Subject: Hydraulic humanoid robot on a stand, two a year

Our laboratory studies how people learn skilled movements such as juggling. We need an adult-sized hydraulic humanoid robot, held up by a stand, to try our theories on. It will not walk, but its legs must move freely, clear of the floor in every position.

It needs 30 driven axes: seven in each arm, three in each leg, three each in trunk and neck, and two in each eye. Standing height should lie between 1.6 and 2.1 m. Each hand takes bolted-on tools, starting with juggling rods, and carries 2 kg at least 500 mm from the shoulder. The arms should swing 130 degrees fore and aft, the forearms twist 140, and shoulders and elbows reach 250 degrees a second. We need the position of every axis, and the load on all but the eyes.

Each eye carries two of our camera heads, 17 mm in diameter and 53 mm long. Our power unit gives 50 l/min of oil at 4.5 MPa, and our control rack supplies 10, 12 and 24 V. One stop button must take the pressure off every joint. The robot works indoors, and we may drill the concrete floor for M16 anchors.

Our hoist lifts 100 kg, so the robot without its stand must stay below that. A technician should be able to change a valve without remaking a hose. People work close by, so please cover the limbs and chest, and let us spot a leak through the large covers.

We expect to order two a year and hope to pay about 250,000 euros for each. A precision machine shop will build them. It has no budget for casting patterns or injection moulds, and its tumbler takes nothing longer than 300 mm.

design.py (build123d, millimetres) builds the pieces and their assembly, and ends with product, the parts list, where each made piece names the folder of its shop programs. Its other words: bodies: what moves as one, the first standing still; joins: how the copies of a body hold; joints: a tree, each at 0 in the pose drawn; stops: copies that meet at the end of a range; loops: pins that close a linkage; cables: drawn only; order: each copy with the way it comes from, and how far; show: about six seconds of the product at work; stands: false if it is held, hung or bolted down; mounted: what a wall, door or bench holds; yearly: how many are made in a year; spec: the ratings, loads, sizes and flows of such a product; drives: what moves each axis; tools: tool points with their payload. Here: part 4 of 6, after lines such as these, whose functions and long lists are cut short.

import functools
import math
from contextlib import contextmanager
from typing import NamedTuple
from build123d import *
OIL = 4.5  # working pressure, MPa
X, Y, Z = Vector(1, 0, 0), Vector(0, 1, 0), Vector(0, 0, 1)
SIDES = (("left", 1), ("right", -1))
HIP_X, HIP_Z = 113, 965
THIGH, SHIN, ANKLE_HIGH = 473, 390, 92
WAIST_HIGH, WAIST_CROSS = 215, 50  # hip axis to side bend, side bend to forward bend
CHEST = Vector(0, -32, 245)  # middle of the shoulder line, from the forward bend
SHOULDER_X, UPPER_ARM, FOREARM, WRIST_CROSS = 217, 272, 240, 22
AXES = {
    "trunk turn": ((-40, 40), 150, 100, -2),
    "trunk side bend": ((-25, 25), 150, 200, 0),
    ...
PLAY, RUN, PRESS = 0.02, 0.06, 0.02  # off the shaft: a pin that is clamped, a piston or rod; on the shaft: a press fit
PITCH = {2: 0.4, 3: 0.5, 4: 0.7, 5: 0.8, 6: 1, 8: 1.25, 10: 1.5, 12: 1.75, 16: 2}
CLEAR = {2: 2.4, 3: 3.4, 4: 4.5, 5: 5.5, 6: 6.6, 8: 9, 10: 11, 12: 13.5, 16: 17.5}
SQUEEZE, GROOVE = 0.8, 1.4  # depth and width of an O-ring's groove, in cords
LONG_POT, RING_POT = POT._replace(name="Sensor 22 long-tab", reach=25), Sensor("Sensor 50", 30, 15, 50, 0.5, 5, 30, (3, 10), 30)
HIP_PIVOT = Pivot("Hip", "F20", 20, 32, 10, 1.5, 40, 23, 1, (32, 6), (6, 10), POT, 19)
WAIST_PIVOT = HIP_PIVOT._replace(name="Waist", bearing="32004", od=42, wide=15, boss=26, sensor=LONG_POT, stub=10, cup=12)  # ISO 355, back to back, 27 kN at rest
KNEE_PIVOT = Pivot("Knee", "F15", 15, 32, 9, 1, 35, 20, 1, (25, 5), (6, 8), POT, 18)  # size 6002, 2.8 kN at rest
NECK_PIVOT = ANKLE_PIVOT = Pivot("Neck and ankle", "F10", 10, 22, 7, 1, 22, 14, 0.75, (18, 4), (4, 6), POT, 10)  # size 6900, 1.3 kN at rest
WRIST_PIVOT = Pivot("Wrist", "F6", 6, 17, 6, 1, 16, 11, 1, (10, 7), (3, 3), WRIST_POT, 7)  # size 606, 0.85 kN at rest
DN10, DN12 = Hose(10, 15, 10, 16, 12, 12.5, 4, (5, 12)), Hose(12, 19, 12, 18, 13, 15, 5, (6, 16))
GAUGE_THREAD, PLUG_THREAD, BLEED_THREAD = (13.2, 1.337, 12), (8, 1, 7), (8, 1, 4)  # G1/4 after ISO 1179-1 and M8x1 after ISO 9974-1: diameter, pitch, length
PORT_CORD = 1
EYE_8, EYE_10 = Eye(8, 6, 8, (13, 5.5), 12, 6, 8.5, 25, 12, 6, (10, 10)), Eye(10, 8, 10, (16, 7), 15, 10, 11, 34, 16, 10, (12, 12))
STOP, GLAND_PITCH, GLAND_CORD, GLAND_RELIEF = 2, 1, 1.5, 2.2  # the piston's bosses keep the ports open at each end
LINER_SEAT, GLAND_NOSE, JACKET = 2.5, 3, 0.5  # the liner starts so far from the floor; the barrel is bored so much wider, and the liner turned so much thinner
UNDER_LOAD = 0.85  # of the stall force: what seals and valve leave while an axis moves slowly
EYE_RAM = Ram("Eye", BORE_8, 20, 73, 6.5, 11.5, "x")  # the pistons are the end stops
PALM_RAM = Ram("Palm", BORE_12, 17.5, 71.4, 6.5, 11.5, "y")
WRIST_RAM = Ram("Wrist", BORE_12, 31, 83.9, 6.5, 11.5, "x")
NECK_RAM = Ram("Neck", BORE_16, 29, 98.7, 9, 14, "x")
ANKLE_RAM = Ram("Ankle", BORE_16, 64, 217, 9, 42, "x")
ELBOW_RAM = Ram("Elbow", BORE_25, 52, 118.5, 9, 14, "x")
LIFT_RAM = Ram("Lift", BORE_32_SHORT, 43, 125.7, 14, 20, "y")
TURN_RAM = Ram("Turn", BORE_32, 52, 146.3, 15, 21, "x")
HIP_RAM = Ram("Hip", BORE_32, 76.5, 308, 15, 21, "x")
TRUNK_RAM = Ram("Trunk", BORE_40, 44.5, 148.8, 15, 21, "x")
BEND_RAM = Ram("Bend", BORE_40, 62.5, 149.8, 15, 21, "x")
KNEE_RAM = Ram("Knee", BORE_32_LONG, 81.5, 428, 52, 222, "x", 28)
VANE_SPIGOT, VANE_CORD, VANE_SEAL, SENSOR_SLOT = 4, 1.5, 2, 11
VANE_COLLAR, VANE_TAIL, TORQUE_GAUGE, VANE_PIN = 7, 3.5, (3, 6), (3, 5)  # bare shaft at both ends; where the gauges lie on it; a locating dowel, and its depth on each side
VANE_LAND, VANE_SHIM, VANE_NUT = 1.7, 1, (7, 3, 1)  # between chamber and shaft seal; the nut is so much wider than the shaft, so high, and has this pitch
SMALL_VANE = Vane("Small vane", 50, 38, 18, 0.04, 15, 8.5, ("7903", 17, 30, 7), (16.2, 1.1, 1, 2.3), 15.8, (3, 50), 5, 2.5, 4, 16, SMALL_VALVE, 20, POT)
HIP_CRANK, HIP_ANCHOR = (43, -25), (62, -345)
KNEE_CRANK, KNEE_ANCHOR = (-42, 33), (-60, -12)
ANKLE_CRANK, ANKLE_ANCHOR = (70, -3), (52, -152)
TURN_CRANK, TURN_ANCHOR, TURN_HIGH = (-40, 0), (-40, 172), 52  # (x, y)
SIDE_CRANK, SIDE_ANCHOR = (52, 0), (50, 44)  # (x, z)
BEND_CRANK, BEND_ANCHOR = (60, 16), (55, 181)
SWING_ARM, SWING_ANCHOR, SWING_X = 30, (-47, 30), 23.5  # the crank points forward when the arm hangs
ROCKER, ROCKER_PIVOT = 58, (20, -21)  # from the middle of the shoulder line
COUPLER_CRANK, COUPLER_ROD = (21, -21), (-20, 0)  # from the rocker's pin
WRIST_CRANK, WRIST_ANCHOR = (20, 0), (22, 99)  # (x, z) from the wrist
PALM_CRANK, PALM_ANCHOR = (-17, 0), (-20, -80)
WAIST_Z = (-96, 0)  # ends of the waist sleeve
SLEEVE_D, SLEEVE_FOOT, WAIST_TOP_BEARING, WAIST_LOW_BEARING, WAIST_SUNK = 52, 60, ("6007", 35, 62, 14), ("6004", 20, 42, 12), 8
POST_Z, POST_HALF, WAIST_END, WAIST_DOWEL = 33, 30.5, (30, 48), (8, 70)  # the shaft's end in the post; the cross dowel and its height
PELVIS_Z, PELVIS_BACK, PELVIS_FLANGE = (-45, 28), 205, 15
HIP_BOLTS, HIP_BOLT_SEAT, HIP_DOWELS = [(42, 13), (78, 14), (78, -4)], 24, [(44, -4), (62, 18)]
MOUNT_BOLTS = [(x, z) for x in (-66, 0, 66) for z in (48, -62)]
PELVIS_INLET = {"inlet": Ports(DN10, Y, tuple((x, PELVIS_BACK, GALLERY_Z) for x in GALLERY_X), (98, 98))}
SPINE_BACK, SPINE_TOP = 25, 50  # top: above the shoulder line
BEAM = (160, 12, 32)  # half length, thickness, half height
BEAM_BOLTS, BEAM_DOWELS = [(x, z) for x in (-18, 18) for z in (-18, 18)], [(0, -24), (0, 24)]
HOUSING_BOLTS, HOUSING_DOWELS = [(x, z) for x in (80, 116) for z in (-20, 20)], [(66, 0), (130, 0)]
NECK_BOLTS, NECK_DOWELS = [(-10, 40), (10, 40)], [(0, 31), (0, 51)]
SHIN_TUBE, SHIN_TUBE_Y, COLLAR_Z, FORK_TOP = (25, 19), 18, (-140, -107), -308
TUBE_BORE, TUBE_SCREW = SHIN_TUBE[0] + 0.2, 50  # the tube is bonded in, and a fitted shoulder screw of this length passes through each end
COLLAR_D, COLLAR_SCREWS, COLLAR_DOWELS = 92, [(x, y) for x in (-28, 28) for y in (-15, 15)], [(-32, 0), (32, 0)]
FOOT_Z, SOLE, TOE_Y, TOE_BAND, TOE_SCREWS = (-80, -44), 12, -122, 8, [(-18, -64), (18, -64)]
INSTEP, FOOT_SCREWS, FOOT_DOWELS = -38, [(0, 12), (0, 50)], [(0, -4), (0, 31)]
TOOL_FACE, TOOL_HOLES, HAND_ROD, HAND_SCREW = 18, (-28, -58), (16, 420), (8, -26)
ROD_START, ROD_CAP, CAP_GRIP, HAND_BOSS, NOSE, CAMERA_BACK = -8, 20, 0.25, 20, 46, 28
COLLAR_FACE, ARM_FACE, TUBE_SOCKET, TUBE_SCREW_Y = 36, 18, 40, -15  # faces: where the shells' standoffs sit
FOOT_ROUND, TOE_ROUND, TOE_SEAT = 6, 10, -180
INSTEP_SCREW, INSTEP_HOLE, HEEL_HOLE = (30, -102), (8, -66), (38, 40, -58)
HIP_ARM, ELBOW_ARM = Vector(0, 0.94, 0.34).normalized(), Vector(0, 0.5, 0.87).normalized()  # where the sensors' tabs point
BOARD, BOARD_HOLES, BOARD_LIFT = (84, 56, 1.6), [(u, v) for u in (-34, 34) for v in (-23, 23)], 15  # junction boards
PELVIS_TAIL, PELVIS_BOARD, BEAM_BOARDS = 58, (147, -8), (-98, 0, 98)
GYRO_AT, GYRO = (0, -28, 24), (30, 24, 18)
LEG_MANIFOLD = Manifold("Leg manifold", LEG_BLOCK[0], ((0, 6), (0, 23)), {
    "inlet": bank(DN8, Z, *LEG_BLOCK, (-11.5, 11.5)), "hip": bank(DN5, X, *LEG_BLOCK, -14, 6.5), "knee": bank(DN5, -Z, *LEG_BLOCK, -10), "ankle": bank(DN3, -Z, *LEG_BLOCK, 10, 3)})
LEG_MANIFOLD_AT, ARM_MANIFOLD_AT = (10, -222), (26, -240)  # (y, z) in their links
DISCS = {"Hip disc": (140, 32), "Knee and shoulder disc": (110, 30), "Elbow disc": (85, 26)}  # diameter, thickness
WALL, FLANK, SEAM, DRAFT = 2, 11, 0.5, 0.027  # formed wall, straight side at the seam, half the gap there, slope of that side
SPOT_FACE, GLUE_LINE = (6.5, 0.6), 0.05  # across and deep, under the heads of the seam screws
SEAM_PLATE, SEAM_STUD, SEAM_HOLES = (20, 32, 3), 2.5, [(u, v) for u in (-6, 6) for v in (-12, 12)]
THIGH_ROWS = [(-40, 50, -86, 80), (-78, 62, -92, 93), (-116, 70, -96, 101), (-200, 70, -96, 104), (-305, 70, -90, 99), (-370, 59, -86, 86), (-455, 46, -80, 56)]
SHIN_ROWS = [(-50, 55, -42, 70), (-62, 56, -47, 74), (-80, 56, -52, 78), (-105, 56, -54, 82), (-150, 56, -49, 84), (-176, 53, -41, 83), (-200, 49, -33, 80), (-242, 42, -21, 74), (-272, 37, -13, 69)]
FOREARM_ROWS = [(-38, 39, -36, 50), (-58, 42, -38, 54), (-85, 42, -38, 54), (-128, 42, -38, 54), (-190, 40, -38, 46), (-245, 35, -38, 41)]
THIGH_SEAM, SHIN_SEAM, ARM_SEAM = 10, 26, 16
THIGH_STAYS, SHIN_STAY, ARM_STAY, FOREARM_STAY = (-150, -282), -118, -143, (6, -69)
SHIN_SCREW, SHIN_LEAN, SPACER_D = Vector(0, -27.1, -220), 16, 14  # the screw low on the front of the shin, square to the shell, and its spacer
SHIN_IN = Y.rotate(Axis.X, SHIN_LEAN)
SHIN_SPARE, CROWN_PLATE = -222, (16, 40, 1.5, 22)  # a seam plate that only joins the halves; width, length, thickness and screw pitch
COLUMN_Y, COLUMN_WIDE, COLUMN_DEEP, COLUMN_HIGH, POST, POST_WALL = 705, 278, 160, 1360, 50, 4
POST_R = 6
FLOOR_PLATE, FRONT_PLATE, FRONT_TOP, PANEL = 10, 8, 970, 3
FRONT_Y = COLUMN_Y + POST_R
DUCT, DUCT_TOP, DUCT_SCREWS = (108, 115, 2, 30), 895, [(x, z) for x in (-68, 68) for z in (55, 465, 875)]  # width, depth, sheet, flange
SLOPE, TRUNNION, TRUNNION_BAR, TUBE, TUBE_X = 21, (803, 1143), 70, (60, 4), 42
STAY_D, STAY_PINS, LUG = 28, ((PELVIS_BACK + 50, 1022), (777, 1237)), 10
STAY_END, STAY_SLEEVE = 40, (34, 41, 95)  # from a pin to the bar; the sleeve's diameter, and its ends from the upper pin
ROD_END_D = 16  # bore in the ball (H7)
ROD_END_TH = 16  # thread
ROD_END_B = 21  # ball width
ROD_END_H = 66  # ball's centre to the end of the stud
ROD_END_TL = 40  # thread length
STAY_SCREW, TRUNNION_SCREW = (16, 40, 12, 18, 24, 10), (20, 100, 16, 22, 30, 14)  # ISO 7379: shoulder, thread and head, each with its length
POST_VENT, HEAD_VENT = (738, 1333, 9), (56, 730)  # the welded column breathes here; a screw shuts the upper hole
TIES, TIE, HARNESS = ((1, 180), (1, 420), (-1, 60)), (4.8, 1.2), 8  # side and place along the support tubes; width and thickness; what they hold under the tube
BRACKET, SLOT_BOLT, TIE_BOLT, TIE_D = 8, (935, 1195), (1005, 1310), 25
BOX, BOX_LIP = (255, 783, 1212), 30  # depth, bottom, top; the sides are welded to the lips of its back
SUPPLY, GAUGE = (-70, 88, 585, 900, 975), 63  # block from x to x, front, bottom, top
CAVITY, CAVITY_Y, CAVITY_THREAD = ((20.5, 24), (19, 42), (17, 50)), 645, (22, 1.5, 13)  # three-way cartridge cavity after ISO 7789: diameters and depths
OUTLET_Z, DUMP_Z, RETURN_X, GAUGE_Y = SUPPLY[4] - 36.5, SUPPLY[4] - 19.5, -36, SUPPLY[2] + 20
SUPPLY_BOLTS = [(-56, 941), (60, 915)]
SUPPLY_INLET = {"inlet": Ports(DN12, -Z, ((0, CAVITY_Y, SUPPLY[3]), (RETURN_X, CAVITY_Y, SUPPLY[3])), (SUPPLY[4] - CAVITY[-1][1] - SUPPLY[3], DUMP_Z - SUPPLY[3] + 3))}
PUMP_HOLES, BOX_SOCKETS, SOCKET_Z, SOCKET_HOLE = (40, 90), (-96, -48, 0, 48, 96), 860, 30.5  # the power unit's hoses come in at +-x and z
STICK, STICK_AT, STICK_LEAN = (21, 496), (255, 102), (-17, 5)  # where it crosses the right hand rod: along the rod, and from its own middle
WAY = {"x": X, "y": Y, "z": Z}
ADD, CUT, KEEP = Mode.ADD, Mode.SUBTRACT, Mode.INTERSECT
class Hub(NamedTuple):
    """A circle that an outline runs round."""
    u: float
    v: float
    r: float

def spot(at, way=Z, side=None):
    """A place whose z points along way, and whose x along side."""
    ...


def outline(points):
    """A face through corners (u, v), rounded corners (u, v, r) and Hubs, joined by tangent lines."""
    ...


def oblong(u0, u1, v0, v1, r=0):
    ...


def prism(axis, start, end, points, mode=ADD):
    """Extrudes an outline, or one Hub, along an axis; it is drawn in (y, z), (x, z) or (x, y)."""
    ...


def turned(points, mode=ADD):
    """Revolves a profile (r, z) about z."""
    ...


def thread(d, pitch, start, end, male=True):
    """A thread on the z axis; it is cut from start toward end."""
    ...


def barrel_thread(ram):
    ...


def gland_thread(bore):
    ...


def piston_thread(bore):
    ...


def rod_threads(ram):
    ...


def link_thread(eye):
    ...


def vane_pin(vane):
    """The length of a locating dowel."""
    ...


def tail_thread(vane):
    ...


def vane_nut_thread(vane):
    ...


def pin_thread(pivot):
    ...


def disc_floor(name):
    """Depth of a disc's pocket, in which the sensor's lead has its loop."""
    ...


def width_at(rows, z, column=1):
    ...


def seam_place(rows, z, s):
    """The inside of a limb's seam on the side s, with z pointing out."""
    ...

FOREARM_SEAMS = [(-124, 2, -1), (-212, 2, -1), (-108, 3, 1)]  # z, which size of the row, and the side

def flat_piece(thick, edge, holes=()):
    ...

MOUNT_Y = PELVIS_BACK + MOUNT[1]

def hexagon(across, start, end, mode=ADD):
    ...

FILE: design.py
def make_gyro():
    wide, deep, high = GYRO
    with BuildPart() as gyro:
        prism("z", 0, high, oblong(-wide / 2, wide / 2, -deep / 2, deep / 2, 3))
        prism("z", 0, 2, oblong(-wide / 2 - 8, wide / 2 + 8, -6, 6, 3))
        for s in (1, -1):
            prism("z", 0, 2, Hub(s * (wide / 2 + 4), 0, CLEAR[3] / 2), CUT)
    return gyro.part


def make_gauge():
    """Its G1/4 stem points to -z, and the dial looks along -y."""
    r, centre = GAUGE / 2, 55
    with BuildPart() as gauge:
        prism("y", -16, 12, Hub(0, centre, r))
        fillet(gauge.edges().filter_by(GeomType.CIRCLE), 2.5)
        prism("y", -16, -12, Hub(0, centre, r - 4), CUT)
        prism("y", -13.5, -12, [Hub(8, centre - 9, 2), Hub(-15, centre + 17, 0.6)])  # pointer
        hexagon(14, 0, centre - r + 3)
        prism("z", -12, 0, Hub(0, 0, 6.6))
        prism("z", centre + r - 2, centre + r + 6, Hub(0, 0, 6))  # filling plug
    return gauge.part


def make_dial():
    r, centre = GAUGE / 2 - 4, 55
    with BuildPart() as dial:
        with BuildSketch(Plane.XZ.offset(12)):
            with Locations((0, centre)):
                Circle(r)
                with PolarLocations(r - 5, 11, -135, 297):
                    Rectangle(5, 1, mode=CUT)
            add(outline([Hub(8, centre - 9, 2), Hub(-15, centre + 17, 0.6)]), mode=CUT)
        extrude(amount=0.6)
    return dial.part


def make_shut_off_valve():
    """Its two sealed lands part the nose (pump), the middle port (robot) and the top port (return)."""
    (d, _, long), (_, top), (upper, middle), (lower, end) = CAVITY_THREAD, *CAVITY
    upper, lower = (upper - RUN) / 2, (lower - RUN) / 2
    with BuildPart() as valve:
        turned([(5, 1.5 - end), (lower, 1.5 - end), (lower, -middle - 1), (7, -middle - 1), (7, -top - 7), (upper, -top - 7), (upper, -top - 1), (8, -top - 1), (8, -long), (d / 2, -long), (d / 2, 9),
                (18, 9), (18, 55), (9, 55), (9, 62), (0, 62), (0, 5 - end), (5, 5 - end)])
        hexagon(27, 0, 9)
        for z in (OUTLET_Z, DUMP_Z):
            prism("x", -9, 9, Hub(0, z - SUPPLY[4], 2.5), CUT)
    return valve.part


def make_socket():
    with BuildPart() as socket:
        turned([(0, -22), (15, -22), (15, 0), (19, 0), (19, 3), (14, 3), (14, 16), (12, 16), (12, 5), (0, 5)])
    return socket.part


def make_board():
    long, wide, thick = BOARD
    return flat_piece(thick, oblong(-long / 2, long / 2, -wide / 2, wide / 2, 3), [(u, v, 3.2) for u, v in BOARD_HOLES])


def make_devil_stick():
    half = STICK[1] / 2
    with BuildPart() as stick:
        turned([(0, -half), (STICK[0] / 2, -half), (STICK[0] / 2, -40), (STICK[0] / 2 + 1.5, -38), (STICK[0] / 2 + 1.5, 38), (STICK[0] / 2, 40), (STICK[0] / 2, half), (0, half)])
    return stick.part


def make_tassel():
    """A rubber flower on the stick's end, which lies at z = 0."""
    with BuildPart() as tassel:
        turned([(STICK[0] / 2, -45), (20, -45, 6), (27, 5, 30), (46, 42, 30), (62, 50), (61, 54), (42, 48, 30), (20, 12), (0, 12), (0, 0), (STICK[0] / 2, 0)])
        with Locations((0, 0, 55)), PolarLocations(45, 8):
            Box(50, 11, 84, mode=CUT)
    return tassel.part


# ================================================================ layout: places, joints and the order of assembly
PLACES, PIECES, BODIES, ORDER = {}, {}, {"stand": []}, [[]]
JOINS, JOINTS, LOOPS, STOPS, DRIVES, TOOLS, JUMPERS = [], [], [], [], [], [], []
LINKS, CRANKS, VALVES, SENSORS, BRIDGES, BOARDS = {}, {}, {}, {}, {}, {}
OUTLETS, INLETS = {}, {}  # by what is fed: its hose, and the floors of the pressure and return nipples at either end
ALLOY, STEEL, PLAIN = "aluminium 7075-T6", "alloy steel 42CrMo4", "mild steel S235"
BLACK, GREY, BRIGHT, WHITE, FROSTED, BLACKENED = "#17181a anodised", "#6d7075 anodised", "aluminium", "#f2f1ec paint", "clear", "blackened steel"
DARK = (NECK_RAM, ELBOW_RAM, LIFT_RAM, SMALL_VANE)  # anodised black


def numbers(vector):
    return [round(v, 5) + 0 for v in vector]


class Frame(NamedTuple):
    """A place on a body."""
    body: str
    place: Location

    def at(self, point=(0, 0, 0), way=Z, side=None):
        return Frame(self.body, self.place * spot(point, way, side))

    def turned(self, axis, angle):
        return Frame(self.body, self.place * Location((0, 0, 0), tuple(axis), angle))

    def on(self, body):
        return Frame(body, self.place)

    def point(self, point=(0, 0, 0)):
        return (self.place * Location(Vector(point))).position

    def way(self, way):
        return self.point(way) - self.point()


def made(name, material, finish, *threads):
    PIECES[name] = {"folder": "".join(c if c.isalnum() else "_" for c in name.lower()), "material": material, "finish": finish, **({"threads": list(threads)} if threads else {})}
    return name


def bought(name, sold_as, **words):
    PIECES[name] = {"bought": sold_as, **words}
    return name


def lay(name, frame):
    """Adds a copy of a piece, and gives its name."""
    PLACES.setdefault(name, []).append(frame.place)
    copy = f"{name}-{len(PLACES[name])}"
    BODIES.setdefault(frame.body, []).append(copy)
    return copy


def step(copies, frame, *moves, **words):
    """The next step of the order; moves lead from the place outward, in the frame."""
    moves = [frame.way(move) for move in moves]
    if len(moves) == 1:
        words.update({"from": numbers(moves[0].normalized()), "travel": round(moves[0].length, 1)})
    elif moves:
        words.update(path=[numbers(move) for move in moves])
    ORDER[-1].append({"put": list(copies), **words})
    return copies[0]


def put(name, frame, *moves, **words):
    return step([lay(name, frame)], frame, *moves, **words)


def put_all(name, frames, travel):
    copies = [lay(name, frame) for frame in frames]
    step(copies, frames[0], Z * travel)
    return copies


@contextmanager
def built_aside(name, frame, *moves):
    ORDER.append([])
    yield
    steps = ORDER.pop()
    ORDER[-1].append({"group": name, "steps": steps})
    step(["@" + name], frame, *moves)


def join(how, first, *others):
    JOINS.extend([first, other, how] for other in others)


def cap_screws(d, long, frame, points, way):
    """Screws whose heads look along way."""
    return put_all(bought(f"Cap screw M{d}x{long}", f"ISO4762 M{d}x{long}"), [frame.at(p, way) for p in points], long + 2)


def button_screws(d, long, frame, points, way):
    return put_all(bought(f"Button screw M{d}x{long}", f"ISO7380 M{d}x{long}", finish="stainless steel"), [frame.at(p, way) for p in points], long + 2)


def o_ring(d, cord, frame):
    return put(bought(f"O-ring {d:g}x{cord:g}", f"ORING {d:g}x{cord:g}"), frame, in_place="opened")


def dowel(d, long, frame, travel):
    return put(bought(f"Dowel {d}x{long}", f"ISO2338 {d}x{long}"), frame.at(-Z * long / 2), Z * travel)


def dowels(host, d, depths, frame, points, way):
    """Dowels that are pressed so deep into a face of host, which looks along way, and stand out so far."""
    long = sum(depths)
    join("press", host, *put_all(bought(f"Dowel {d}x{long}", f"ISO2338 {d}x{long}"), [frame.at(Vector(p) - way * depths[0], way) for p in points], depths[0] + 2))


def plug_pair(name, hose, keeper, screw, face, pitch, rise=0):
    """Two hose ends are hooked into their keeper and pushed home together; face: between the sockets, with x toward the first. Gives the floors of their ferrules."""
    nipple = bought(f"Hose nipple DN{hose.bore}", f"plug-in crimp nipple DN{hose.bore}, spigot {hose.spigot} with NBR O-ring, 10 MPa", material="free-cutting steel 11SMnPb30", finish=BLACKENED)
    mouths = [face.at(X * s * pitch / 2) for s in (1, -1)]
    with built_aside(name + " hose ends", face, Z * (hose.deep + 1)):
        put(made(keeper, STEEL, BLACKENED), face)
        for s, mouth in zip((1, -1), mouths):
            put(nipple, mouth, (-Y if rise else s * X) * 2 * hose.d)
    cap_screws(*screw, face, [(0, rise, hose.keeper)], Z)
    return [mouth.at(Z * hose.floor) for mouth in mouths]


def plug_hoses(source, table, frame):
    """The hose ends in all these ports of a block."""
    for load, ports in table.items():
        hose, face = ports.hose, frame.at(ports.middle, ports.out, Vector(ports.mouths[0]) - ports.middle)
        ends, name = (INLETS, source) if load == "inlet" else (OUTLETS, f"{side_of(source)} {load}".strip())
        ends[name] = hose, plug_pair(f"{source} {load}", hose, f"Hose keeper {hose.bore}x{ports.pitch:.0f}", hose.screw, face, math.dist(*ports.mouths))


def screw_plug(name, size, frame):
    d, pitch, long = size
    put(bought(name, f"screw plug M{d}x{pitch} x {long} with sealing ring", finish="zinc steel", threads=[thread(d, pitch, 0, -long)]), frame, Z * (long + 3))


def standoffs(d, long, stud, frame, points, way):
    foot = 2 * d - (d == 3)
    threads = [thread(d, PITCH[d], 0, -foot), thread(d, PITCH[d], long, long + (stud or -2 * d), male=bool(stud))]
    name = bought(f"Standoff M{d}x{long}" + (" with stud" if stud else ""), f"hexagon standoff M{d} x {long}, {'male-male' if stud else 'male-female'}", material="aluminium 6061-T6", finish=BRIGHT, threads=threads)
    return put_all(name, [frame.at(p, way) for p in points], foot + 2)


def bearing(name, sold_as, frame, shaft, *moves):
    """Both rings go in together; the inner one turns with the body shaft."""
    rings = [lay(bought(f"Bearing {name} {part} ring", sold_as, finish="steel"), where) for part, where in (("outer", frame), ("inner", frame.on(shaft)))]
    step(rings, frame, *moves)
    return rings


def plain_bearing(size, frame, shaft, *moves):
    name, d, od, wide = size
    kind = "angular-contact ball bearing" if name.startswith("7") else "ball bearing"
    return bearing(name, f"BEARING {name}" if name == "6004" else f"{kind} {name}-2RS, {d} x {od} x {wide}", frame, shaft, *moves)


def lock_nut(pivot, frame, *aside):
    d, high = pivot.d, pivot.nut[1]
    if d < 10:
        return put(bought(f"Insert nut M{d}", f"ISO10511 M{d}"), frame, Z * (high + 2), *aside)
    return put(bought(f"Lock nut M{d}", f"slotted bearing lock nut M{d}x{pivot.pitch:g}, self-locking", finish="steel", threads=[thread(d, pivot.pitch, 0, high, male=False)]), frame, Z * (high + 6))


def hinge(axis_name, parent, at, axis, side=0):
    """Adds a driven axis, and gives the frame of its link as drawn."""
    (low, high), _, _, angle = AXES[axis_name]
    angle = angle[side < 0] if side else angle
    name = {0: "", 1: "left ", -1: "right "}[side] + axis_name
    JOINTS.append({"name": name, "type": "hinge", "on": parent.body, "moves": name + " link", "at": numbers(parent.point(at)), "axis": numbers(parent.way(axis)), "range": [low - angle, high - angle]})
    LINKS[name] = parent.at(at).turned(axis, angle).on(name + " link")
    return LINKS[name]


def axis_of(link):
    return link.body.removesuffix(" link")


def side_of(name):
    return next((side for side, _ in SIDES if name.startswith(side)), "")


def ratings(link):
    return AXES[axis_of(link).removeprefix("left ").removeprefix("right ")]


def fit_sensor(link, sensor, frame, shaft, turning, flat):
    """frame: the face that it is screwed to, with x toward its tab; flat: the way that the shaft's flat looks, in the frame turning."""
    sold_as = f"hollow-shaft potentiometer 10k, bore {sensor.bore:g}, tab at {sensor.reach:g}"
    case = lay(bought(sensor.name + " case", sold_as, finish="black plastic", material="PBT-GF30", grams=0.8 * sensor.grams), frame)
    rotor = lay(bought(sensor.name + " rotor", sold_as, finish="steel", material="PBT-GF30", grams=0.2 * sensor.grams), Frame(turning.body, spot(frame.point(), frame.way(Z), turning.way(flat))))
    step([case, rotor], frame, Z * 30)
    (button_screws if sensor.screw[0] == 3 else cap_screws)(*sensor.screw, frame, [(sensor.reach, 0, sensor.tab)], Z)
    if shaft:
        join("press", shaft, rotor)
    SENSORS[axis_of(link)] = (frame, sensor)
    return rotor


def fit_valve(link, valve, frame):
    """Its hoses are plugged in before it is screwed down."""
    name, hose, d, (low, high) = axis_of(link), valve.hose, valve.keeper_screw[0], valve.sockets
    tapped = {"male": False, "d": d, "pitch": PITCH[d], "from": [0, valve.nose, high], "to": [0, valve.nose - valve.tapped, high]}
    sold_as = f"{valve.name.lower()}, two-stage, 21 MPa, {valve.flow} l/min, 20 mA, with sockets for DN{hose.bore} nipples"
    with built_aside(name + " valve", frame, Z * 20):
        put(bought(valve.name, sold_as, finish="#c9cbcd paint", material="aluminium 7075-T6", grams=valve.grams, threads=[tapped]), frame)
        for s in (1, -1):
            o_ring(valve.ring, PORT_CORD, frame.at((0, s * valve.ports, PORT_CORD * SQUEEZE / 2)))
        ends = plug_pair(name, hose, valve.name + " keeper", valve.keeper_screw, frame.at((0, valve.nose, low), Y, -X), valve.pitch, valve.rise)
    cap_screws(*valve.screw, frame, [(s * valve.screws, 0, valve.high) for s in (1, -1)], Z)
    VALVES[name], INLETS[name] = (frame, valve), (hose, ends[::-1])


def fork_bearings(pivot, fork, frame, tongue):
    """Both bearings are pressed in from outside; frame: the pivot, with z along it."""
    size = f"{pivot.d:g} x {pivot.od:g} x {pivot.wide:g}"
    for s in (1, -1):
        if pivot.cup:
            outer, _ = bearing(pivot.bearing, f"taper roller bearing {pivot.bearing}, {size}", frame.at(Z * s * (pivot.face - pivot.wide), Z * s, X), tongue.body, Z * (pivot.wide + 4))
            put(made("Waist spacer", STEEL, "steel"), frame.on(tongue.body).at(Z * s * pivot.half, Z * s, X), -Z * 10, -X * 60)
        else:
            outer, _ = bearing(pivot.bearing, f"flanged ball bearing {size}, wide inner ring", frame.at(Z * s * (pivot.outer + pivot.lip), -Z * s, X), tongue.body, -Z * (pivot.wide + 4))
        join("press", fork, outer)


def pin_pivot(link, pivot, frame, tongue, key, *aside, beside=0):
    """Pin, set screw, nut and sensor; frame: the pivot on the fork, with z toward the sensor and x toward its tab. key: where the set screw lies in the frame tongue. aside: the nut's way in from the side."""
    turning, (d, long) = Frame(tongue.body, spot(frame.point(), frame.way(Z), tongue.way(key))), pivot.key
    pin = put(made(pivot.name + " pin", STEEL, "steel", pin_thread(pivot)), turning, Z * (2 * pivot.face + pivot.nut[1] + 4))
    put(bought(f"Set screw M{d}x{long}", f"ISO4026 M{d}x{long}"), turning.at((pivot.flat + long, 0, beside), X), Z * (long + 2))
    lock_nut(pivot, frame.on(tongue.body).at(-Z * pivot.face, -Z, X), *aside)
    fit_sensor(link, pivot.sensor, frame.at(Z * pivot.outer), pin, turning, X)
    return turning.at(Z * (pivot.outer + pivot.stub))


def fit_disc(name, frame):
    put(made(name, "acetal (POM)", "black plastic"), frame.at(-Z * disc_floor(name)), Z * 40)
    button_screws(4, 12, frame, [Z * (DISCS[name][1] - 9 - disc_floor(name))], Z)


def shoulder_screw(eye, long, frame):
    name = bought(f"Shoulder screw {eye.pin:g}x{long:g}", f"short-thread shoulder bolt {eye.pin:g} x {long:g}, thread M{eye.screw} x {eye.thread:g}", finish="steel", threads=[thread(eye.screw, PITCH[eye.screw], 0, -eye.thread)])
    put(name, frame, Z * (long + eye.thread + 2))


def pin_eye(eye, frame, at, way, sunk=False):
    """The shoulder passes the fork's near cheek and the eye; where there is one cheek only."""
    shoulder_screw(eye, eye.gap + eye.lug, frame.at(Vector(at) - way * (eye.gap / 2 + sunk * eye.lug), way))


def fit_bush(eye, host, frame):
    name = bought(f"Bush {eye.pin:g}", f"PTFE-lined wrapped bush ISO 3547, {eye.pin:g} x {eye.bush[0]:g} x {eye.bush[1]:g}", material="phosphor bronze", finish="brass")
    join("press", host, put(name, frame.at(way=X), Z * (eye.gap + 2)))


def cylinder(link, ram, base, anchor, lever, crank, way, across):
    """The joints of the cylinder that drives link, between pins along way; gives the frames of its barrel and its rod. across is the barrel's x."""
    name, start, end = axis_of(link), base.point(anchor), lever.point(crank)
    along, long = (end - start).normalized(), (end - start).length
    barrel = Frame(name + " barrel", spot(start, along, base.way(across)))
    rod = barrel.at(Z * long).on(name + " rod")
    JOINTS.append({"name": name + " anchor", "type": "hinge", "on": base.body, "moves": barrel.body, "at": numbers(start), "axis": numbers(base.way(way))})
    JOINTS.append({"name": name + " stroke", "type": "slide", "on": barrel.body, "moves": rod.body, "at": numbers(start), "axis": numbers(along), "range": numbers((ram.closed - long, ram.closed + ram.stroke - long))})
    CRANKS[name] = (end, start) if base.body == link.body else (start, end)
    LOOPS.append({"between": [rod.body, lever.body], "at": numbers(end), "axis": numbers(base.way(way))})
    return barrel, rod


def joint_named(name):
    return next(joint for joint in JOINTS if joint["name"] == name)


def swing_linkage(angle):
    """The places of rocker and coupler in the chest, with the arm swung forward by angle."""
    pivot, reach = Vector(0, *ROCKER_PIVOT), math.hypot(*COUPLER_CRANK)
    far = (-Y * SWING_ARM).rotate(Axis.X, -angle) - pivot
    lean = math.atan2(far.Z, far.Y) + math.acos((ROCKER ** 2 + far.length ** 2 - reach ** 2) / (2 * ROCKER * far.length))
    arm = Vector(0, math.cos(lean), math.sin(lean)) * ROCKER
    turn = math.atan2(far.Z - arm.Z, far.Y - arm.Y) - math.atan2(*COUPLER_CRANK[::-1])
    return Location(pivot, (math.degrees(lean), 0, 0)), Location(pivot + arm, (math.degrees(turn), 0, 0))


def swing_reach(angle):
    """From pin to pin of the swing's cylinder."""
    return ((swing_linkage(angle)[1] * Pos(0, *COUPLER_ROD)).position + CHEST - Vector(0, *SWING_ANCHOR)).length


def drawn_angle(link):
    return ratings(link)[0][0] - joint_named(axis_of(link))["range"][0]


def stroke_for(name, angle):
    if "swing" in name:
        return swing_reach(drawn_angle(LINKS[name]) + angle) - swing_reach(drawn_angle(LINKS[name]))
    (fixed, moving), joint = CRANKS[name], joint_named(name)
    at = Vector(joint["at"])
    return (at + (moving - at).rotate(Axis((0, 0, 0), joint["axis"]), angle) - fixed).length - (moving - fixed).length


def valve_pad(ram, barrel, nose=1):
    """nose: -1 if the valve's hoses leave toward the rear."""
    face = WAY[ram.pad]
    return barrel.at(face * ram.pad_high + Z * ram.valve_at, face, Z.cross(face) * nose)


def fit_gauges(name, link, ram, rod):
    """Bonds a half bridge to each flank of a load link."""
    eye, (long, wide, thick) = ram.bore.eye, ram.bore.eye.gauge
    gauge = bought(f"Link gauge {long:g}x{wide:g}", f"potted foil strain-gauge half bridge 350 ohm, {long:g} x {wide:g}", material="PBT-GF30", finish="black plastic")
    pads = [rod.at((0, s * eye.base / 2, eye.gauge_at), s * Y, Z) for s in (1, -1)]
    for pad in pads:
        join("glue", link, put(gauge, pad, Z * 5))
    BRIDGES[name] = pads[ram is LIFT_RAM].at((-long / 4, 0, thick), Z - X)
    JUMPERS.append((rod, ram.bore))


def build_cylinder(link, ram, barrel, rod, valve=True):
    """Both threads of the rod are drawn tight on their shoulders, with a sealing threadlocker."""
    bore, name, travel = ram.bore, axis_of(link), ram.mouth - ram.floor + 5
    tube = put(made(ram.name + " barrel", ALLOY, BLACK if ram in DARK else BRIGHT, barrel_thread(ram)), barrel)
    fit_bush(bore.eye, tube, barrel)
    with built_aside(name + " liner", barrel, Z * travel):
        start, end = barrel.at(Z * (ram.floor + LINER_SEAT)), rod.at(Z * (ram.floor - ram.closed))
        put(made(ram.name + " liner", STEEL, "steel"), start)
        o_ring(bore.liner - 2 * bore.liner_cord, bore.liner_cord, start.at(Z * bore.land / 2))
        with built_aside(name + " piston", barrel, -Z * (ram.closed + ram.stroke)):
            stem = put(made(ram.name + " piston rod", STEEL, "chrome", *rod_threads(ram)), rod)
            piston = put(made("Piston " + bore.name, "brass C360", "brass", piston_thread(bore)), end, -Z * (bore.long + 2))
            o_ring(bore.d - 2 * bore.cord, bore.cord, end.at(Z * bore.long / 2))
    seat = barrel.at(Z * (ram.mouth - bore.gland))
    with built_aside(name + " gland", barrel, Z * (ram.closed + ram.stroke - ram.mouth + bore.gland)):
        gland = put(made("Gland " + bore.name, ALLOY, BLACK, gland_thread(bore)), seat)
        o_ring(bore.rod, bore.cord, seat.at(Z * bore.gland / 2))
        o_ring(bore.liner, GLAND_CORD, seat.at(Z * (bore.gland - GLAND_RELIEF / 2)))
    with built_aside(name + " rod eye", rod, Z * (bore.eye.rod_thread + 4)):
        eye = put(made(f"Load link {bore.eye.pin:g}", ALLOY, BRIGHT, link_thread(bore.eye)), rod)
        fit_bush(bore.eye, eye, rod)
        if ram is not EYE_RAM:
            fit_gauges(name, eye, ram, rod)
    join("glue", stem, piston, eye)
    if ram.bleed:
        screw_plug("Bleed plug", BLEED_THREAD, barrel.at(WAY[ram.pad] * (bore.tube / 2 - 1) + Z * (ram.mouth - ram.bleed), WAY[ram.pad]))
    if valve:
        fit_valve(link, bore.valve, valve_pad(ram, barrel))
    STOPS.extend({"joint": name + " stroke", "at": at, "between": [piston, other]} for at, other in zip(joint_named(name + " stroke")["range"], (tube, gland)))
    (low, high), speed, _, _ = ratings(link)
    pull, push = (OIL * math.pi * area / 4 for area in (bore.d ** 2 - bore.rod ** 2, bore.d ** 2))
    DRIVES.append({"joint": name + " stroke", "by": [tube, piston], "rated": round(UNDER_LOAD * pull), "peak": round(push), "speed": round(speed * ram.stroke / (high - low))})


def fit_cylinder(link, ram, base, anchor, lever, crank, way, across, *moves):
    """Builds a cylinder aside, brings it in by moves in the frame base, and pins both its ends from the side way."""
    barrel, rod = cylinder(link, ram, base, anchor, lever, crank, way, across)
    with built_aside(axis_of(link) + " cylinder", base, *moves):
        build_cylinder(link, ram, barrel, rod)
    for frame, at in ((base, anchor), (lever, crank)):
        pin_eye(ram.bore.eye, frame, at, way, sunk=ram is EYE_RAM)


def fit_vane(link, vane, frame, side, nose=1):
    """frame: the mounting face; side: the x of the actuator in the frame of link, which turns with the rotor; nose: the way along x that the valve's sockets look."""
    name, shaft, far = axis_of(link), vane.bearing[1], frame.at(Z * vane.long, -Z, -X)
    turning = Frame(link.body, spot(far.point(), frame.way(Z), link.way(side)))
    with built_aside(name + " actuator", frame, Z * 60):
        liner = put(made(vane.name + " liner", ALLOY, BLACK if vane in DARK else BRIGHT), frame)
        with built_aside(name + " rotor", frame, Z * (vane.long + 10)):
            rotor = put(made(vane.name + " rotor", STEEL, "steel", tail_thread(vane)), turning)
            wing = put(made(vane.name, STEEL, "steel"), turning.at(-Z * vane.long / 2), -Y * 12)
            put(bought(vane.name + " seal", f"NBR seal cord 2 x 2, {vane.wide} long", material="rubber NBR", finish="black rubber"), turning.at(-Z * vane.long / 2), -Y * 5)
            join("press", rotor, wing)
        for end, face in (("outer", far), ("inner", frame)):
            with built_aside(f"{name} {end} plate", face, -Z * (vane.plate + vane.socket + 16)):
                plate = put(made(vane.name + " plate", ALLOY, BLACK if vane in DARK else BRIGHT), face)
                o_ring(vane.seat - 2 * VANE_CORD, VANE_CORD, face.at(Z * (vane.plate + 0.8 + VANE_CORD * GROOVE / 2)))
                o_ring(vane.hub, VANE_CORD, face.at(Z * (vane.seal_at + VANE_CORD * GROOVE / 2)))
                outer, _ = plain_bearing(vane.bearing, face, link.body, -Z * 14)
            join("press", plate, outer)
        put(made(vane.name + " shim", STEEL, "steel"), turning, Z * (VANE_COLLAR + vane.socket + 2))
        put(bought(f"Circlip {shaft}", f"circlip DIN 471, {shaft} x {vane.clip[2]:g}", material="spring steel", finish=BLACKENED), turning.at(Z * VANE_SHIM), in_place="opened")
        join("glue", rotor, put(made(vane.name + " nut", STEEL, BLACKENED, vane_nut_thread(vane)), turning.at(-Z * vane.long, -Z, X), Z * 14))  # locked with thread adhesive
        dowels(plate, VANE_PIN[0], (vane_pin(vane) - VANE_PIN[1], VANE_PIN[1]), frame, vane.pins, -Z)
        gauge = bought(f"Torque gauge {shaft}", f"potted shear strain-gauge bridge 350 ohm, for a shaft of {shaft}", material="PBT-GF30", finish="black plastic")
        join("glue", rotor, put(gauge, turning, Z * (VANE_COLLAR + vane.socket)))
        fit_sensor(link, vane.sensor, frame.at(way=-Z, side=Y), rotor, turning, -Y)
        fit_valve(link, vane.valve, frame.at((0, vane.od / 2 - 1.5, vane.valve_at), Y, Z * nose))
    cap_screws(*vane.screw, frame, [(x, y, vane.long) for x, y in vane.holes], Z)
    _, speed, rated, _ = ratings(link)
    DRIVES.append({"joint": name, "by": [liner, wing], "rated": rated, "peak": round(OIL * vane.wide * (vane.chamber ** 2 - vane.hub ** 2) / 8000, 1), "speed": speed})
    BRIDGES[name] = turning.at((0, shaft / 2 + 1.5, sum(TORQUE_GAUGE) / 2), Y)
    return turning.at(Z * (VANE_COLLAR + vane.socket / 2), X)


def fit_board(name, frame):
    holes = [Vector(u, v) for u, v in BOARD_HOLES]
    standoffs(3, BOARD_LIFT, 0, frame, holes, Z)
    BOARDS[name] = frame.at(Z * BOARD_LIFT)
    put(made("Junction board", "FR4", "green plastic"), BOARDS[name], Z * 20)
    button_screws(3, 6, BOARDS[name], [p + Z * BOARD[2] for p in holes], Z)


def shell(name):
    return made(name, "PETG", FROSTED)


def seam_screws(plates, half):
    """The screws of the seam plates into the half shell that lies toward the way half."""
    for plate in plates:
        side = 1 if plate.way(X).dot(half) > 0 else -1
        button_screws(3, 5, plate, [(u, v, WALL - SPOT_FACE[1]) for u, v in SEAM_HOLES if u * side > 0], Z)


def rubber_washers(long, frame, points, way):
    """M4 screws that bear on a shell through rubber washers."""
    put_all(bought("Rubber washer", "rubber washer 4 x 16 x 2", material="rubber", finish="black rubber"), [frame.at(p, way) for p in points], 10)
    button_screws(4, long, frame, [Vector(p) + way * 2 for p in points], way)


def fit_shells(name, link, rows, seam, stays, spare, face):
    """A limb's two half shells. stays: z of the seam plates on standoffs from x = face; spare: z of those that only join the halves."""
    plate, held, free = made("Seam plate", ALLOY, BRIGHT), [], []
    for s in (1, -1):
        inner = width_at(rows, stays[0]) - WALL
        standoffs(4, round(inner - SEAM_PLATE[2] - face), SEAM_STUD, link, [(s * face, seam, z) for z in stays], s * X)
        held += [link.at((s * inner, seam, z), s * X, Y) for z in stays]
        put_all(plate, held[-len(stays):], 8)
        free += [link.at(seat.origin + Y * seam, seat.z_dir, Y) for seat in (seam_place(rows, z, s) for z in spare)]
    with built_aside(f"{axis_of(link)} back shell", link, Y * 130):
        put(shell(name + " back shell"), link.at(Y * seam))
        for frame in free:
            put(plate, frame, -Z * 15)
        seam_screws(free, link.way(Y))
    seam_screws(held, link.way(Y))
    put(shell(name + " front shell"), link.at(Y * seam, side=-X), Y * 130)
    seam_screws(held + free, link.way(-Y))


def steel(name):
    return made(name, PLAIN, WHITE)


def bolts(d, long, frame, points, way, grip=0):
    """Cap screws on washers; those that have a grip lie in a slot, and have wide washers and nuts."""
    washer, thick = (bought(f"Wide washer M{d}", f"wide washer M{d}, ISO 7093, 37 x 3", finish=BLACKENED), 3) if grip else (bought(f"Washer M{d}", f"ISO7089 M{d}"), 2.5)
    put_all(washer, [frame.at(p, way) for p in points], 20)
    cap_screws(d, long, frame, [Vector(p) + way * thick for p in points], way)
    if grip:
        put_all(bought(f"Nut M{d}", f"ISO4032 M{d}"), [frame.at(Vector(p) - way * grip, -way) for p in points], 20)


def fitted_screw(size, head, *aside):
    """head: the face that it bears on. aside: its way in from the side."""
    d, long, screw, thread_long, _, _ = size
    name = bought(f"Shoulder screw {d}x{long}", f"shoulder screw {d} x {long}, M{screw}, ISO 7379, 12.9", finish=BLACKENED, threads=[thread(screw, PITCH[screw], 0, -thread_long)])
    put(name, head.at(-Z * long), Z * (long + thread_long + 0.2), *aside)

def fit_stay(floor):
    """Each pin clamps a rod end's ball between its lugs."""
    low, high = (Vector(0, *pin) for pin in STAY_PINS)
    d, reach, long, outside = ROD_END_TH, ROD_END_H, ROD_END_TL, ROD_END_B / 2 + LUG
    with built_aside("stay", floor, Z * 45, -Y * 150):
        stay = floor.at(low, high - low, X)
        join("weld", put(steel("Stay"), stay), put(steel("Stay sleeve"), stay, Z * (STAY_SLEEVE[2] + 25)))
        for hand, pin, out in (("left", low, low - high), ("right", high, high - low)):
            end, sold_as = floor.at(pin, out, X.cross(out)), f"rod end M{d}, male, {hand}-hand, bore {ROD_END_D}, 23.2 kN"
            with built_aside(hand + "-hand rod end", end, Z * (reach - STAY_END + 2)):
                body = lay(bought(f"{hand.capitalize()}-hand rod end", sold_as, material="zinc steel", finish="zinc steel", grams=131.8, threads=[{**thread(d, PITCH[d], -reach, long - reach), "hand": hand}]), end)
                step([body, lay(bought(f"{hand.capitalize()}-hand rod end ball", sold_as, material="bearing steel", finish="chrome", grams=53.2), end)], end)
                nut = bought(f"{hand.capitalize()}-hand lock nut", f"thin hexagon nut M{d}, {hand}-hand", finish="zinc steel", threads=[{**thread(d, PITCH[d], 0, d / 2, male=False), "hand": hand}])
                put(nut, end.at(-Z * STAY_END), -Z * (reach - STAY_END + d))
    for pin, free in ((low, Z), (high, -Y)):
        fitted_screw(STAY_SCREW, floor.at(pin - X * outside, -X, free), X * 120)
        put(bought("Washer M12", "ISO7089 M12"), floor.at(pin + X * outside, X, free), Z * 20, X * 120)
        put(bought("Insert nut M12", "ISO10511 M12"), floor.at(pin + X * (outside + 2.5), X, free), Z * 20, X * 120)


def build_stand():
    floor, half, middle, back = Frame("stand", Location()), COLUMN_WIDE / 2, COLUMN_Y + COLUMN_DEEP / 2, COLUMN_Y + COLUMN_DEEP
    lug_faces = (ROD_END_B / 2, -ROD_END_B / 2 - LUG)
    base = put(steel("Floor plate"), floor)
    posts = [put(steel(name), floor.at((s * (half - POST / 2), middle, 0)), Z * 50) for name, s in (("Left column post", 1), ("Right column post", -1))]
    front = put(steel("Front plate"), floor.at(Y * (FRONT_Y + FRONT_PLATE), -Y, X), Z * 50)
    with built_aside("column head", floor, Z * 150):
        head = put(steel("Column head"), floor.at((0, middle, COLUMN_HIGH - POST / 2), X, Z))
        lugs = [put(steel("Head lug"), floor.at((x, *STAY_PINS[1]), X, Y), -Y * 30) for x in lug_faces]
    panel = put(steel("Back panel"), floor.at(Y * (back - POST_R), -Y, X), -Z * 50)
    sides = [put(steel("Rear box side"), floor.at((x, back, 0), X, Y), Y * 50) for x in (half - PANEL, -half)]
    join("weld", put(steel("Rear box"), floor.at(Y * back), Y * 50), *sides)
    join("weld", base, *posts, front, panel)
    join("weld", head, *posts, *lugs, panel)
    button_screws(6, 10, floor, [(*HEAD_VENT, COLUMN_HIGH)], Z)
    for (_, s), post, side in zip(SIDES, posts, sides):
        join("weld", post, front, panel, side, put(steel("Trunnion bush"), floor.at((s * (half - POST), *TRUNNION), s * X, Z), Z * (POST + 5)))
    with built_aside("supply", floor, -Y * 60):
        put(made("Supply block", ALLOY, BLACK), floor)
        port = floor.at((SUPPLY[1], GAUGE_Y, OUTLET_Z), X, -Z)
        sold_as = "pressure gauge 63, 0 to 10 MPa, G1/4"
        gauge = lay(bought("Gauge", sold_as, finish="stainless steel", grams=190, threads=[thread(*GAUGE_THREAD[:2], 0, -GAUGE_THREAD[2])]), port)
        step([gauge, lay(bought("Gauge dial", sold_as, finish="white paint", grams=5), port)], port, Z * 20)
        sold_as = "3/2 solenoid cartridge valve 24 V 18 W, 60 l/min, M22x1.5; without current it shuts the pump off and opens the load to the return"
        put(bought("Shut-off valve", sold_as, finish="black paint", grams=390, threads=[thread(*CAVITY_THREAD[:2], 0, -CAVITY_THREAD[2])]), floor.at((0, CAVITY_Y, SUPPLY[4])), Z * (CAVITY[-1][1] + 2))
        screw_plug("Screw plug", PLUG_THREAD, floor.at((SUPPLY[0], CAVITY_Y, DUMP_Z), -X))
        plug_hoses("supply", SUPPLY_INLET, floor)
    cap_screws(8, 70, floor, [(x, FRONT_Y - 62, z) for x, z in SUPPLY_BOLTS], -Y)
    put(steel("Hose duct"), floor.at(Y * FRONT_Y), -Y * 130)
    button_screws(6, 10, floor, [(x, FRONT_Y - DUCT[2], z) for x, z in DUCT_SCREWS], -Y)
    slope = floor.at((0, *TRUNNION)).turned(X, SLOPE)
    with built_aside("cantilever", floor, -Y * 200):
        bar = put(steel("Trunnion"), slope.at(way=X, side=Y))
        tubes = [put(steel("Support tube"), slope.at(X * s * TUBE_X, -Y, Z), Z * 50) for s in (1, -1)]
        mount = put(steel("Mount plate"), floor.at((0, MOUNT_Y, HIP_Z), -Y, X), Z * 50)
        ears = [put(steel("Mount lug"), floor.at((x, *STAY_PINS[0]), X, Y), X * 30) for x in lug_faces]
    join("weld", bar, *tubes)
    join("weld", mount, *tubes, *ears)
    for s, x in ((1, half), (-1, -half - BRACKET)):
        put(steel("Side bracket"), floor.at(X * x, X, Y), Z * s * 40)
        put(bought("Washer M20", "ISO7089 M20"), floor.at((s * (half + BRACKET), *TRUNNION), s * X), Z * 20)
        fitted_screw(TRUNNION_SCREW, floor.at((s * (half + BRACKET + 3), *TRUNNION), s * X))
        bolts(12, 30, floor, [(s * (half + BRACKET), *SLOT_BOLT)], s * X, BRACKET + PANEL)
    put(steel("Tie bar"), floor.at((0, *TIE_BOLT), X, Z), X * 80)
    for s in (1, -1):
        bolts(12, 30, floor, [(s * (half + BRACKET), *TIE_BOLT)], s * X)
    fit_stay(floor)
    sockets = [floor.at((x, back + BOX[0], SOCKET_Z), Y) for x in BOX_SOCKETS]
    put_all(bought("Socket", "circular panel socket, 55 poles, keyed, M30x1.5", finish="#4b5040 paint", grams=45, threads=[thread(30, 1.5, 0, -22)]), sockets, 30)
    put_all(bought("Socket nut", "panel nut M30x1.5", finish="steel", threads=[thread(30, 1.5, 0, 5, male=False)]), [frame.at(-Z * PANEL, -Z) for frame in sockets], 25)
    for s, along in TIES:
        tie = bought("Cable tie", "cable tie 4.8 x 250", material="PA6", finish="black plastic")
        join("tie", tubes[s < 0], put(tie, slope.at((s * TUBE_X, -along, 0), -Y, Z), in_place="tied"))
    LINKS["floor"], LINKS["slope"] = floor, slope
    OUTLETS["supply"] = DN12, [floor.at((x, back + 60, PUMP_HOLES[1]), -Y) for x in (PUMP_HOLES[0], -PUMP_HOLES[0])]
    return floor.at(Z * HIP_Z)


def build_trunk(pelvis):
    LINKS["pelvis"], low = pelvis, WAIST_Z[0]
    turn = hinge("trunk turn", pelvis, (0, 0, 0), Z)
    side = hinge("trunk side bend", turn, Z * WAIST_HIGH, Y)
    bend = hinge("trunk bend", side, Z * WAIST_CROSS, X)
    LINKS["chest"] = chest = bend.at(CHEST)
    with built_aside("pelvis", pelvis, -Y * 60):
        frame = put(made("Pelvis", ALLOY, BLACK), pelvis)
        sleeve = put(made("Waist sleeve", ALLOY, GREY), pelvis, -Z * 60)
        upper = plain_bearing(WAIST_TOP_BEARING, pelvis.at(Z * PELVIS_Z[1], -Z), turn.body, -Z * 18)
        shaft = put(made("Waist shaft", STEEL, "steel"), turn, Z * 145)
        lower = plain_bearing(WAIST_LOW_BEARING, pelvis.at(Z * (low + WAIST_SUNK)), turn.body, -Z * 35)
        lock_nut(HIP_PIVOT, turn.at(Z * (low + WAIST_SUNK), -Z))
        fit_sensor(turn, LONG_POT, pelvis.at(Z * low, -Z, Y), shaft, turn, Y)
        for _, s in SIDES:
            dowels(frame, 8, (15, 15), pelvis, [(s * (HIP_X - HIP_PIVOT.outer), y, z) for y, z in HIP_DOWELS], s * X)
        plug_hoses("pelvis", PELVIS_INLET, pelvis)
    join("press", frame, sleeve, upper[0])
    join("press", sleeve, lower[0])
    join("press", shaft, upper[1], lower[1])
    for x, z in MOUNT_BOLTS:
        cap_screws(10, 25, pelvis, [(x, PELVIS_BACK - PELVIS_FLANGE, z)], -Y)
    for name, s in SIDES:
        fit_board(name + " hip", pelvis.at((s * PELVIS_TAIL, *PELVIS_BOARD), s * X, Y))
    cross_pivot, spine_pivot = turn.at(Z * WAIST_HIGH, Y, -Z), bend.at(way=X, side=Z)
    with built_aside("waist post", turn, Z * 60):
        post = put(made("Waist post", STEEL, BLACKENED), turn)
        fork_bearings(WAIST_PIVOT, post, cross_pivot, side)
    join("press", post, shaft, dowel(WAIST_DOWEL[0], 60, turn.at(Z * WAIST_DOWEL[1], -Y), 65))
    fit_cylinder(turn, TURN_RAM, pelvis, (*TURN_ANCHOR, TURN_HIGH), turn, (*TURN_CRANK, TURN_HIGH), Z, Z, -X * 4, -Y * 6, -X * 70)
    put(made("Waist cross", STEEL, BLACKENED), side, Z * 70)
    pin_pivot(side, WAIST_PIVOT, cross_pivot, side, -X)
    fit_cylinder(side, TRUNK_RAM, turn, (SIDE_ANCHOR[0], 0, SIDE_ANCHOR[1]), side, (SIDE_CRANK[0], 0, SIDE_CRANK[1]), -Y, -Y, X * 70)
    with built_aside("spine", bend, Z * 70):
        spine = put(made("Spine", ALLOY, BLACK), bend)
        fork_bearings(WAIST_PIVOT, spine, spine_pivot, side)
        dowels(spine, 6, (10, BEAM[1]), bend, [(x, SPINE_BACK, CHEST.Z + z) for x, z in BEAM_DOWELS], Y)
        dowels(spine, 4, (6, 6), chest, [(x, y, SPINE_TOP) for x, y in NECK_DOWELS], Z)
    pin_pivot(bend, WAIST_PIVOT, spine_pivot, side, -Y)
    fit_cylinder(bend, BEND_RAM, bend, (0, *BEND_ANCHOR), side, (0, BEND_CRANK[0], WAIST_CROSS + BEND_CRANK[1]), X, X, Y * 70)
    back = SPINE_BACK - CHEST.Y
    with built_aside("shoulder beam", chest, Y * 30):
        beam = put(made("Shoulder beam", STEEL, BLACKENED), chest.at(Y * back))
        dowels(beam, 6, (BEAM[1], 12), chest, [(s * x, back, z) for x, z in HOUSING_DOWELS for _, s in SIDES], -Y)
    cap_screws(8, 25, chest, [(x, back + BEAM[1], z) for x, z in BEAM_BOLTS], Y)
    return turn, bend, chest


def build_leg(pelvis, name, s):
    yoke = pelvis.at(X * s * HIP_X)
    thigh = hinge("hip", yoke, (0, 0, 0), -X, s)
    shin = hinge("knee", thigh, -Z * THIGH, X, s)
    foot = hinge("ankle", shin, -Z * SHIN, -X, s)
    hip, knee, ankle = yoke.at(way=s * X, side=HIP_ARM), shin.at(way=s * X, side=-Z), shin.at(-Z * SHIN, X, Z)
    with built_aside(name + " leg", yoke, X * s * 120):
        fork_bearings(HIP_PIVOT, put(made("Hip yoke", ALLOY, GREY), yoke), hip, thigh)
        put(made("Thigh", ALLOY, GREY), thigh, -Z * 80)
        hip_stub = pin_pivot(thigh, HIP_PIVOT, hip, thigh, Z)
        fit_cylinder(thigh, HIP_RAM, thigh, (0, *HIP_ANCHOR), yoke, (0, *HIP_CRANK), X, -s * X, Y * 90)
        with built_aside(name + " shin", thigh, -Z * 90):
            head = put(made("Knee block", ALLOY, GREY), shin)
            fork_bearings(KNEE_PIVOT, head, knee, thigh)
            dowels(head, 6, (10, 10), shin, [(x, y, COLLAR_Z[1]) for x, y in COLLAR_DOWELS], -Z)
            collar = put(made("Shin collar", ALLOY, BLACK), shin, -Z * 20)
            cap_screws(6, 45, shin, [(x, y, COLLAR_Z[0]) for x, y in COLLAR_SCREWS], -Z)
            tube = put(made("Shin tube", "aluminium 6061-T6", BLACK), shin.at(Y * SHIN_TUBE_Y), -Z * 40)
            with built_aside(name + " ankle fork", shin, -Z * (TUBE_SOCKET + 5)):
                fork = put(made("Ankle fork", ALLOY, GREY), shin.at(-Z * SHIN))
                fork_bearings(ANKLE_PIVOT, fork, ankle, foot)
            join("glue", tube, collar, fork)
            for z in (SHIN_STAY, FORK_TOP - TUBE_SOCKET / 2):
                shoulder_screw(EYE_8, TUBE_SCREW, shin.at((0, TUBE_SCREW_Y + TUBE_SCREW, z), -Y))
        knee_stub = pin_pivot(shin, KNEE_PIVOT, knee, thigh, Y)
        fit_cylinder(shin, KNEE_RAM, thigh, (0, *KNEE_ANCHOR), shin, (0, *KNEE_CRANK), X, -s * X, -Y * 80)
        dowels(put(made("Ankle block", ALLOY, BLACK), foot, -Z * 50), 6, (10, 10), foot, [(x, y, INSTEP) for x, y in FOOT_DOWELS], -Z)
        pin_pivot(foot, ANKLE_PIVOT, ankle, foot, -Y)
        fit_cylinder(foot, ANKLE_RAM, shin, (0, *ANKLE_ANCHOR), foot, (0, *ANKLE_CRANK), X, -s * X, Y * 60)
        with built_aside(name + " foot", foot, -Z * 20):
            plate = put(made("Foot", ALLOY, GREY), foot)
            put(made("Toe band", "rubber", "black rubber"), foot.at(Y * TOE_Y, -Y, X), Z * 20)
            toe = put(made("Toe", ALLOY, GREY), foot, -Y * 20)
            cap_screws(5, 70, foot, [(x, TOE_SEAT, z) for x, z in TOE_SCREWS], -Y)
            button_screws(4, 8, foot, [(s * INSTEP_SCREW[0], INSTEP_SCREW[1], FOOT_Z[1])], Z)
        cap_screws(6, 30, foot, [(x, y, INSTEP - 18) for x, y in FOOT_SCREWS], -Z)
        for sole, under in (("Sole", plate), ("Toe sole", toe)):
            join("glue", under, put(made(sole, "rubber", "black rubber"), foot.at(-Z * ANKLE_HIGH), -Z * 15))
        deep, (y, z) = LEG_MANIFOLD.size[1], LEG_MANIFOLD_AT
        manifold = thigh.at((-s * HIP_PIVOT.half + deep * (s < 0), y, z), Z, Y)
        put(made(LEG_MANIFOLD.name, ALLOY, BLACK), manifold, Y * s * 60)
        cap_screws(4, 45, thigh, [(-s * (HIP_PIVOT.half + deep), y, z + v) for _, v in LEG_MANIFOLD.screws], -s * X)
        plug_hoses(name + " leg", LEG_MANIFOLD.ports, manifold)
        fit_shells("Thigh", thigh, THIGH_ROWS, THIGH_SEAM, THIGH_STAYS, (), HIP_PIVOT.half)
        put(made("Shin spacer", "PA12", "black plastic"), shin, -Y * 20)
        fit_shells("Shin", shin, SHIN_ROWS, SHIN_SEAM, (SHIN_STAY,), (SHIN_SPARE,), COLLAR_FACE)
        rubber_washers(40, shin, [SHIN_SCREW], -SHIN_IN)
        fit_disc("Knee and shoulder disc", knee_stub)
    cap_screws(8, 70, yoke, [(s * HIP_BOLT_SEAT, y, z) for y, z in HIP_BOLTS], s * X)
    fit_disc("Hip disc", hip_stub)


def build_hand(forearm, cross_hole, name, s):
    cross = hinge("wrist bend", forearm, -Z * FOREARM, s * Y, s)
    palm = hinge("wrist side bend", cross, -Z * WRIST_CROSS, -X, s)
    wrist, pivot = forearm.at(-Z * FOREARM, Y, Z), palm.at(way=X, side=-Z)
    with built_aside(name + " forearm", forearm, -Z * 30):
        frame = put(made("Forearm", STEEL, BLACKENED), forearm)
        fork_bearings(WRIST_PIVOT, frame, wrist, cross)
    join("press", frame, dowel(SMALL_VANE.dowel, 24, cross_hole, 30))
    put(made("Wrist cross", STEEL, BLACKENED), cross, -Z * 40)
    pin_pivot(cross, WRIST_PIVOT, wrist, cross, -X)
    fit_cylinder(cross, WRIST_RAM, forearm, (WRIST_ANCHOR[0], 0, WRIST_ANCHOR[1] - FOREARM), cross, (WRIST_CRANK[0], 0, WRIST_CRANK[1]), -Y, Y, X * 40)
    with built_aside(name + " palm", palm, -Z * 40):
        frame = put(made("Palm", ALLOY, BLACK), palm)
        fork_bearings(WRIST_PIVOT, frame, pivot, cross)
    pin_pivot(palm, WRIST_PIVOT, pivot, cross, Y)
    fit_cylinder(palm, PALM_RAM, palm, (0, *PALM_ANCHOR), cross, (0, PALM_CRANK[0], PALM_CRANK[1] - WRIST_CROSS), -X, X, -Y * 40)
    put(made("Hand cover", "PA12", "black plastic"), palm, -Z * 100)
    button_screws(3, 16, palm, [(HAND_BOSS, *HAND_SCREW)], X)
    grip = palm.at((0, TOOL_FACE + HAND_ROD[0] / 2, ROD_START))
    rod = put(made("Hand rod", "acetal (POM)", "#3a3a3c plastic"), grip, Y * 20)
    join("press", rod, put(bought("Rod cap", "push-on end cap for a rod of 16", material="TPE", finish="black rubber"), grip.at(-Z * HAND_ROD[1]), -Z * (ROD_CAP + 2)))
    cap_screws(4, 16, palm, [(0, TOOL_FACE + HAND_ROD[0] - 6, z) for z in TOOL_HOLES], Y)
    TOOLS.append({"on": frame, "at": numbers(palm.point((0, TOOL_FACE, TOOL_HOLES[1]))), "payload_kg": 2})


def forearm_shells(link):
    plate, crown, face, (_, _, thick, pitch) = made("Seam plate", ALLOY, BRIGHT), FOREARM_ROWS[1][1], SMALL_VANE.od / 2, CROWN_PLATE
    plates = [link.at((0, width_at(FOREARM_ROWS, z, column) - way * WALL, z), way * Y, X) for z, column, way in FOREARM_SEAMS]
    for name, s in SIDES:
        seat = link.at((s * crown, *FOREARM_STAY), s * X, -Z)
        standoffs(4, round(crown - WALL - face), 0, link, [(s * face, *FOREARM_STAY)], s * X)
        with built_aside(f"{axis_of(link)} {name} shell", seat, Z * 70):
            put(shell(f"Forearm {name} shell"), link.at(side=-s * Y))
            put(made("Crown plate", "aluminium 5052-H32", GREY), seat.at(X * pitch / 2), Z * 10)
            button_screws(4, 8, seat, [(pitch, 0, thick)], Z)
            put(bought("Thin nut M4", "ISO4035 M4"), seat.at((pitch, 0, -WALL - 0.06), -Z, Y), Z * 8)
            if s > 0:
                for frame in plates:
                    put(plate, frame, -Z * 15)
                seam_screws(plates, link.way(X))
        button_screws(4, 10, seat, [Z * thick], Z)
    seam_screws(plates, link.way(-X))
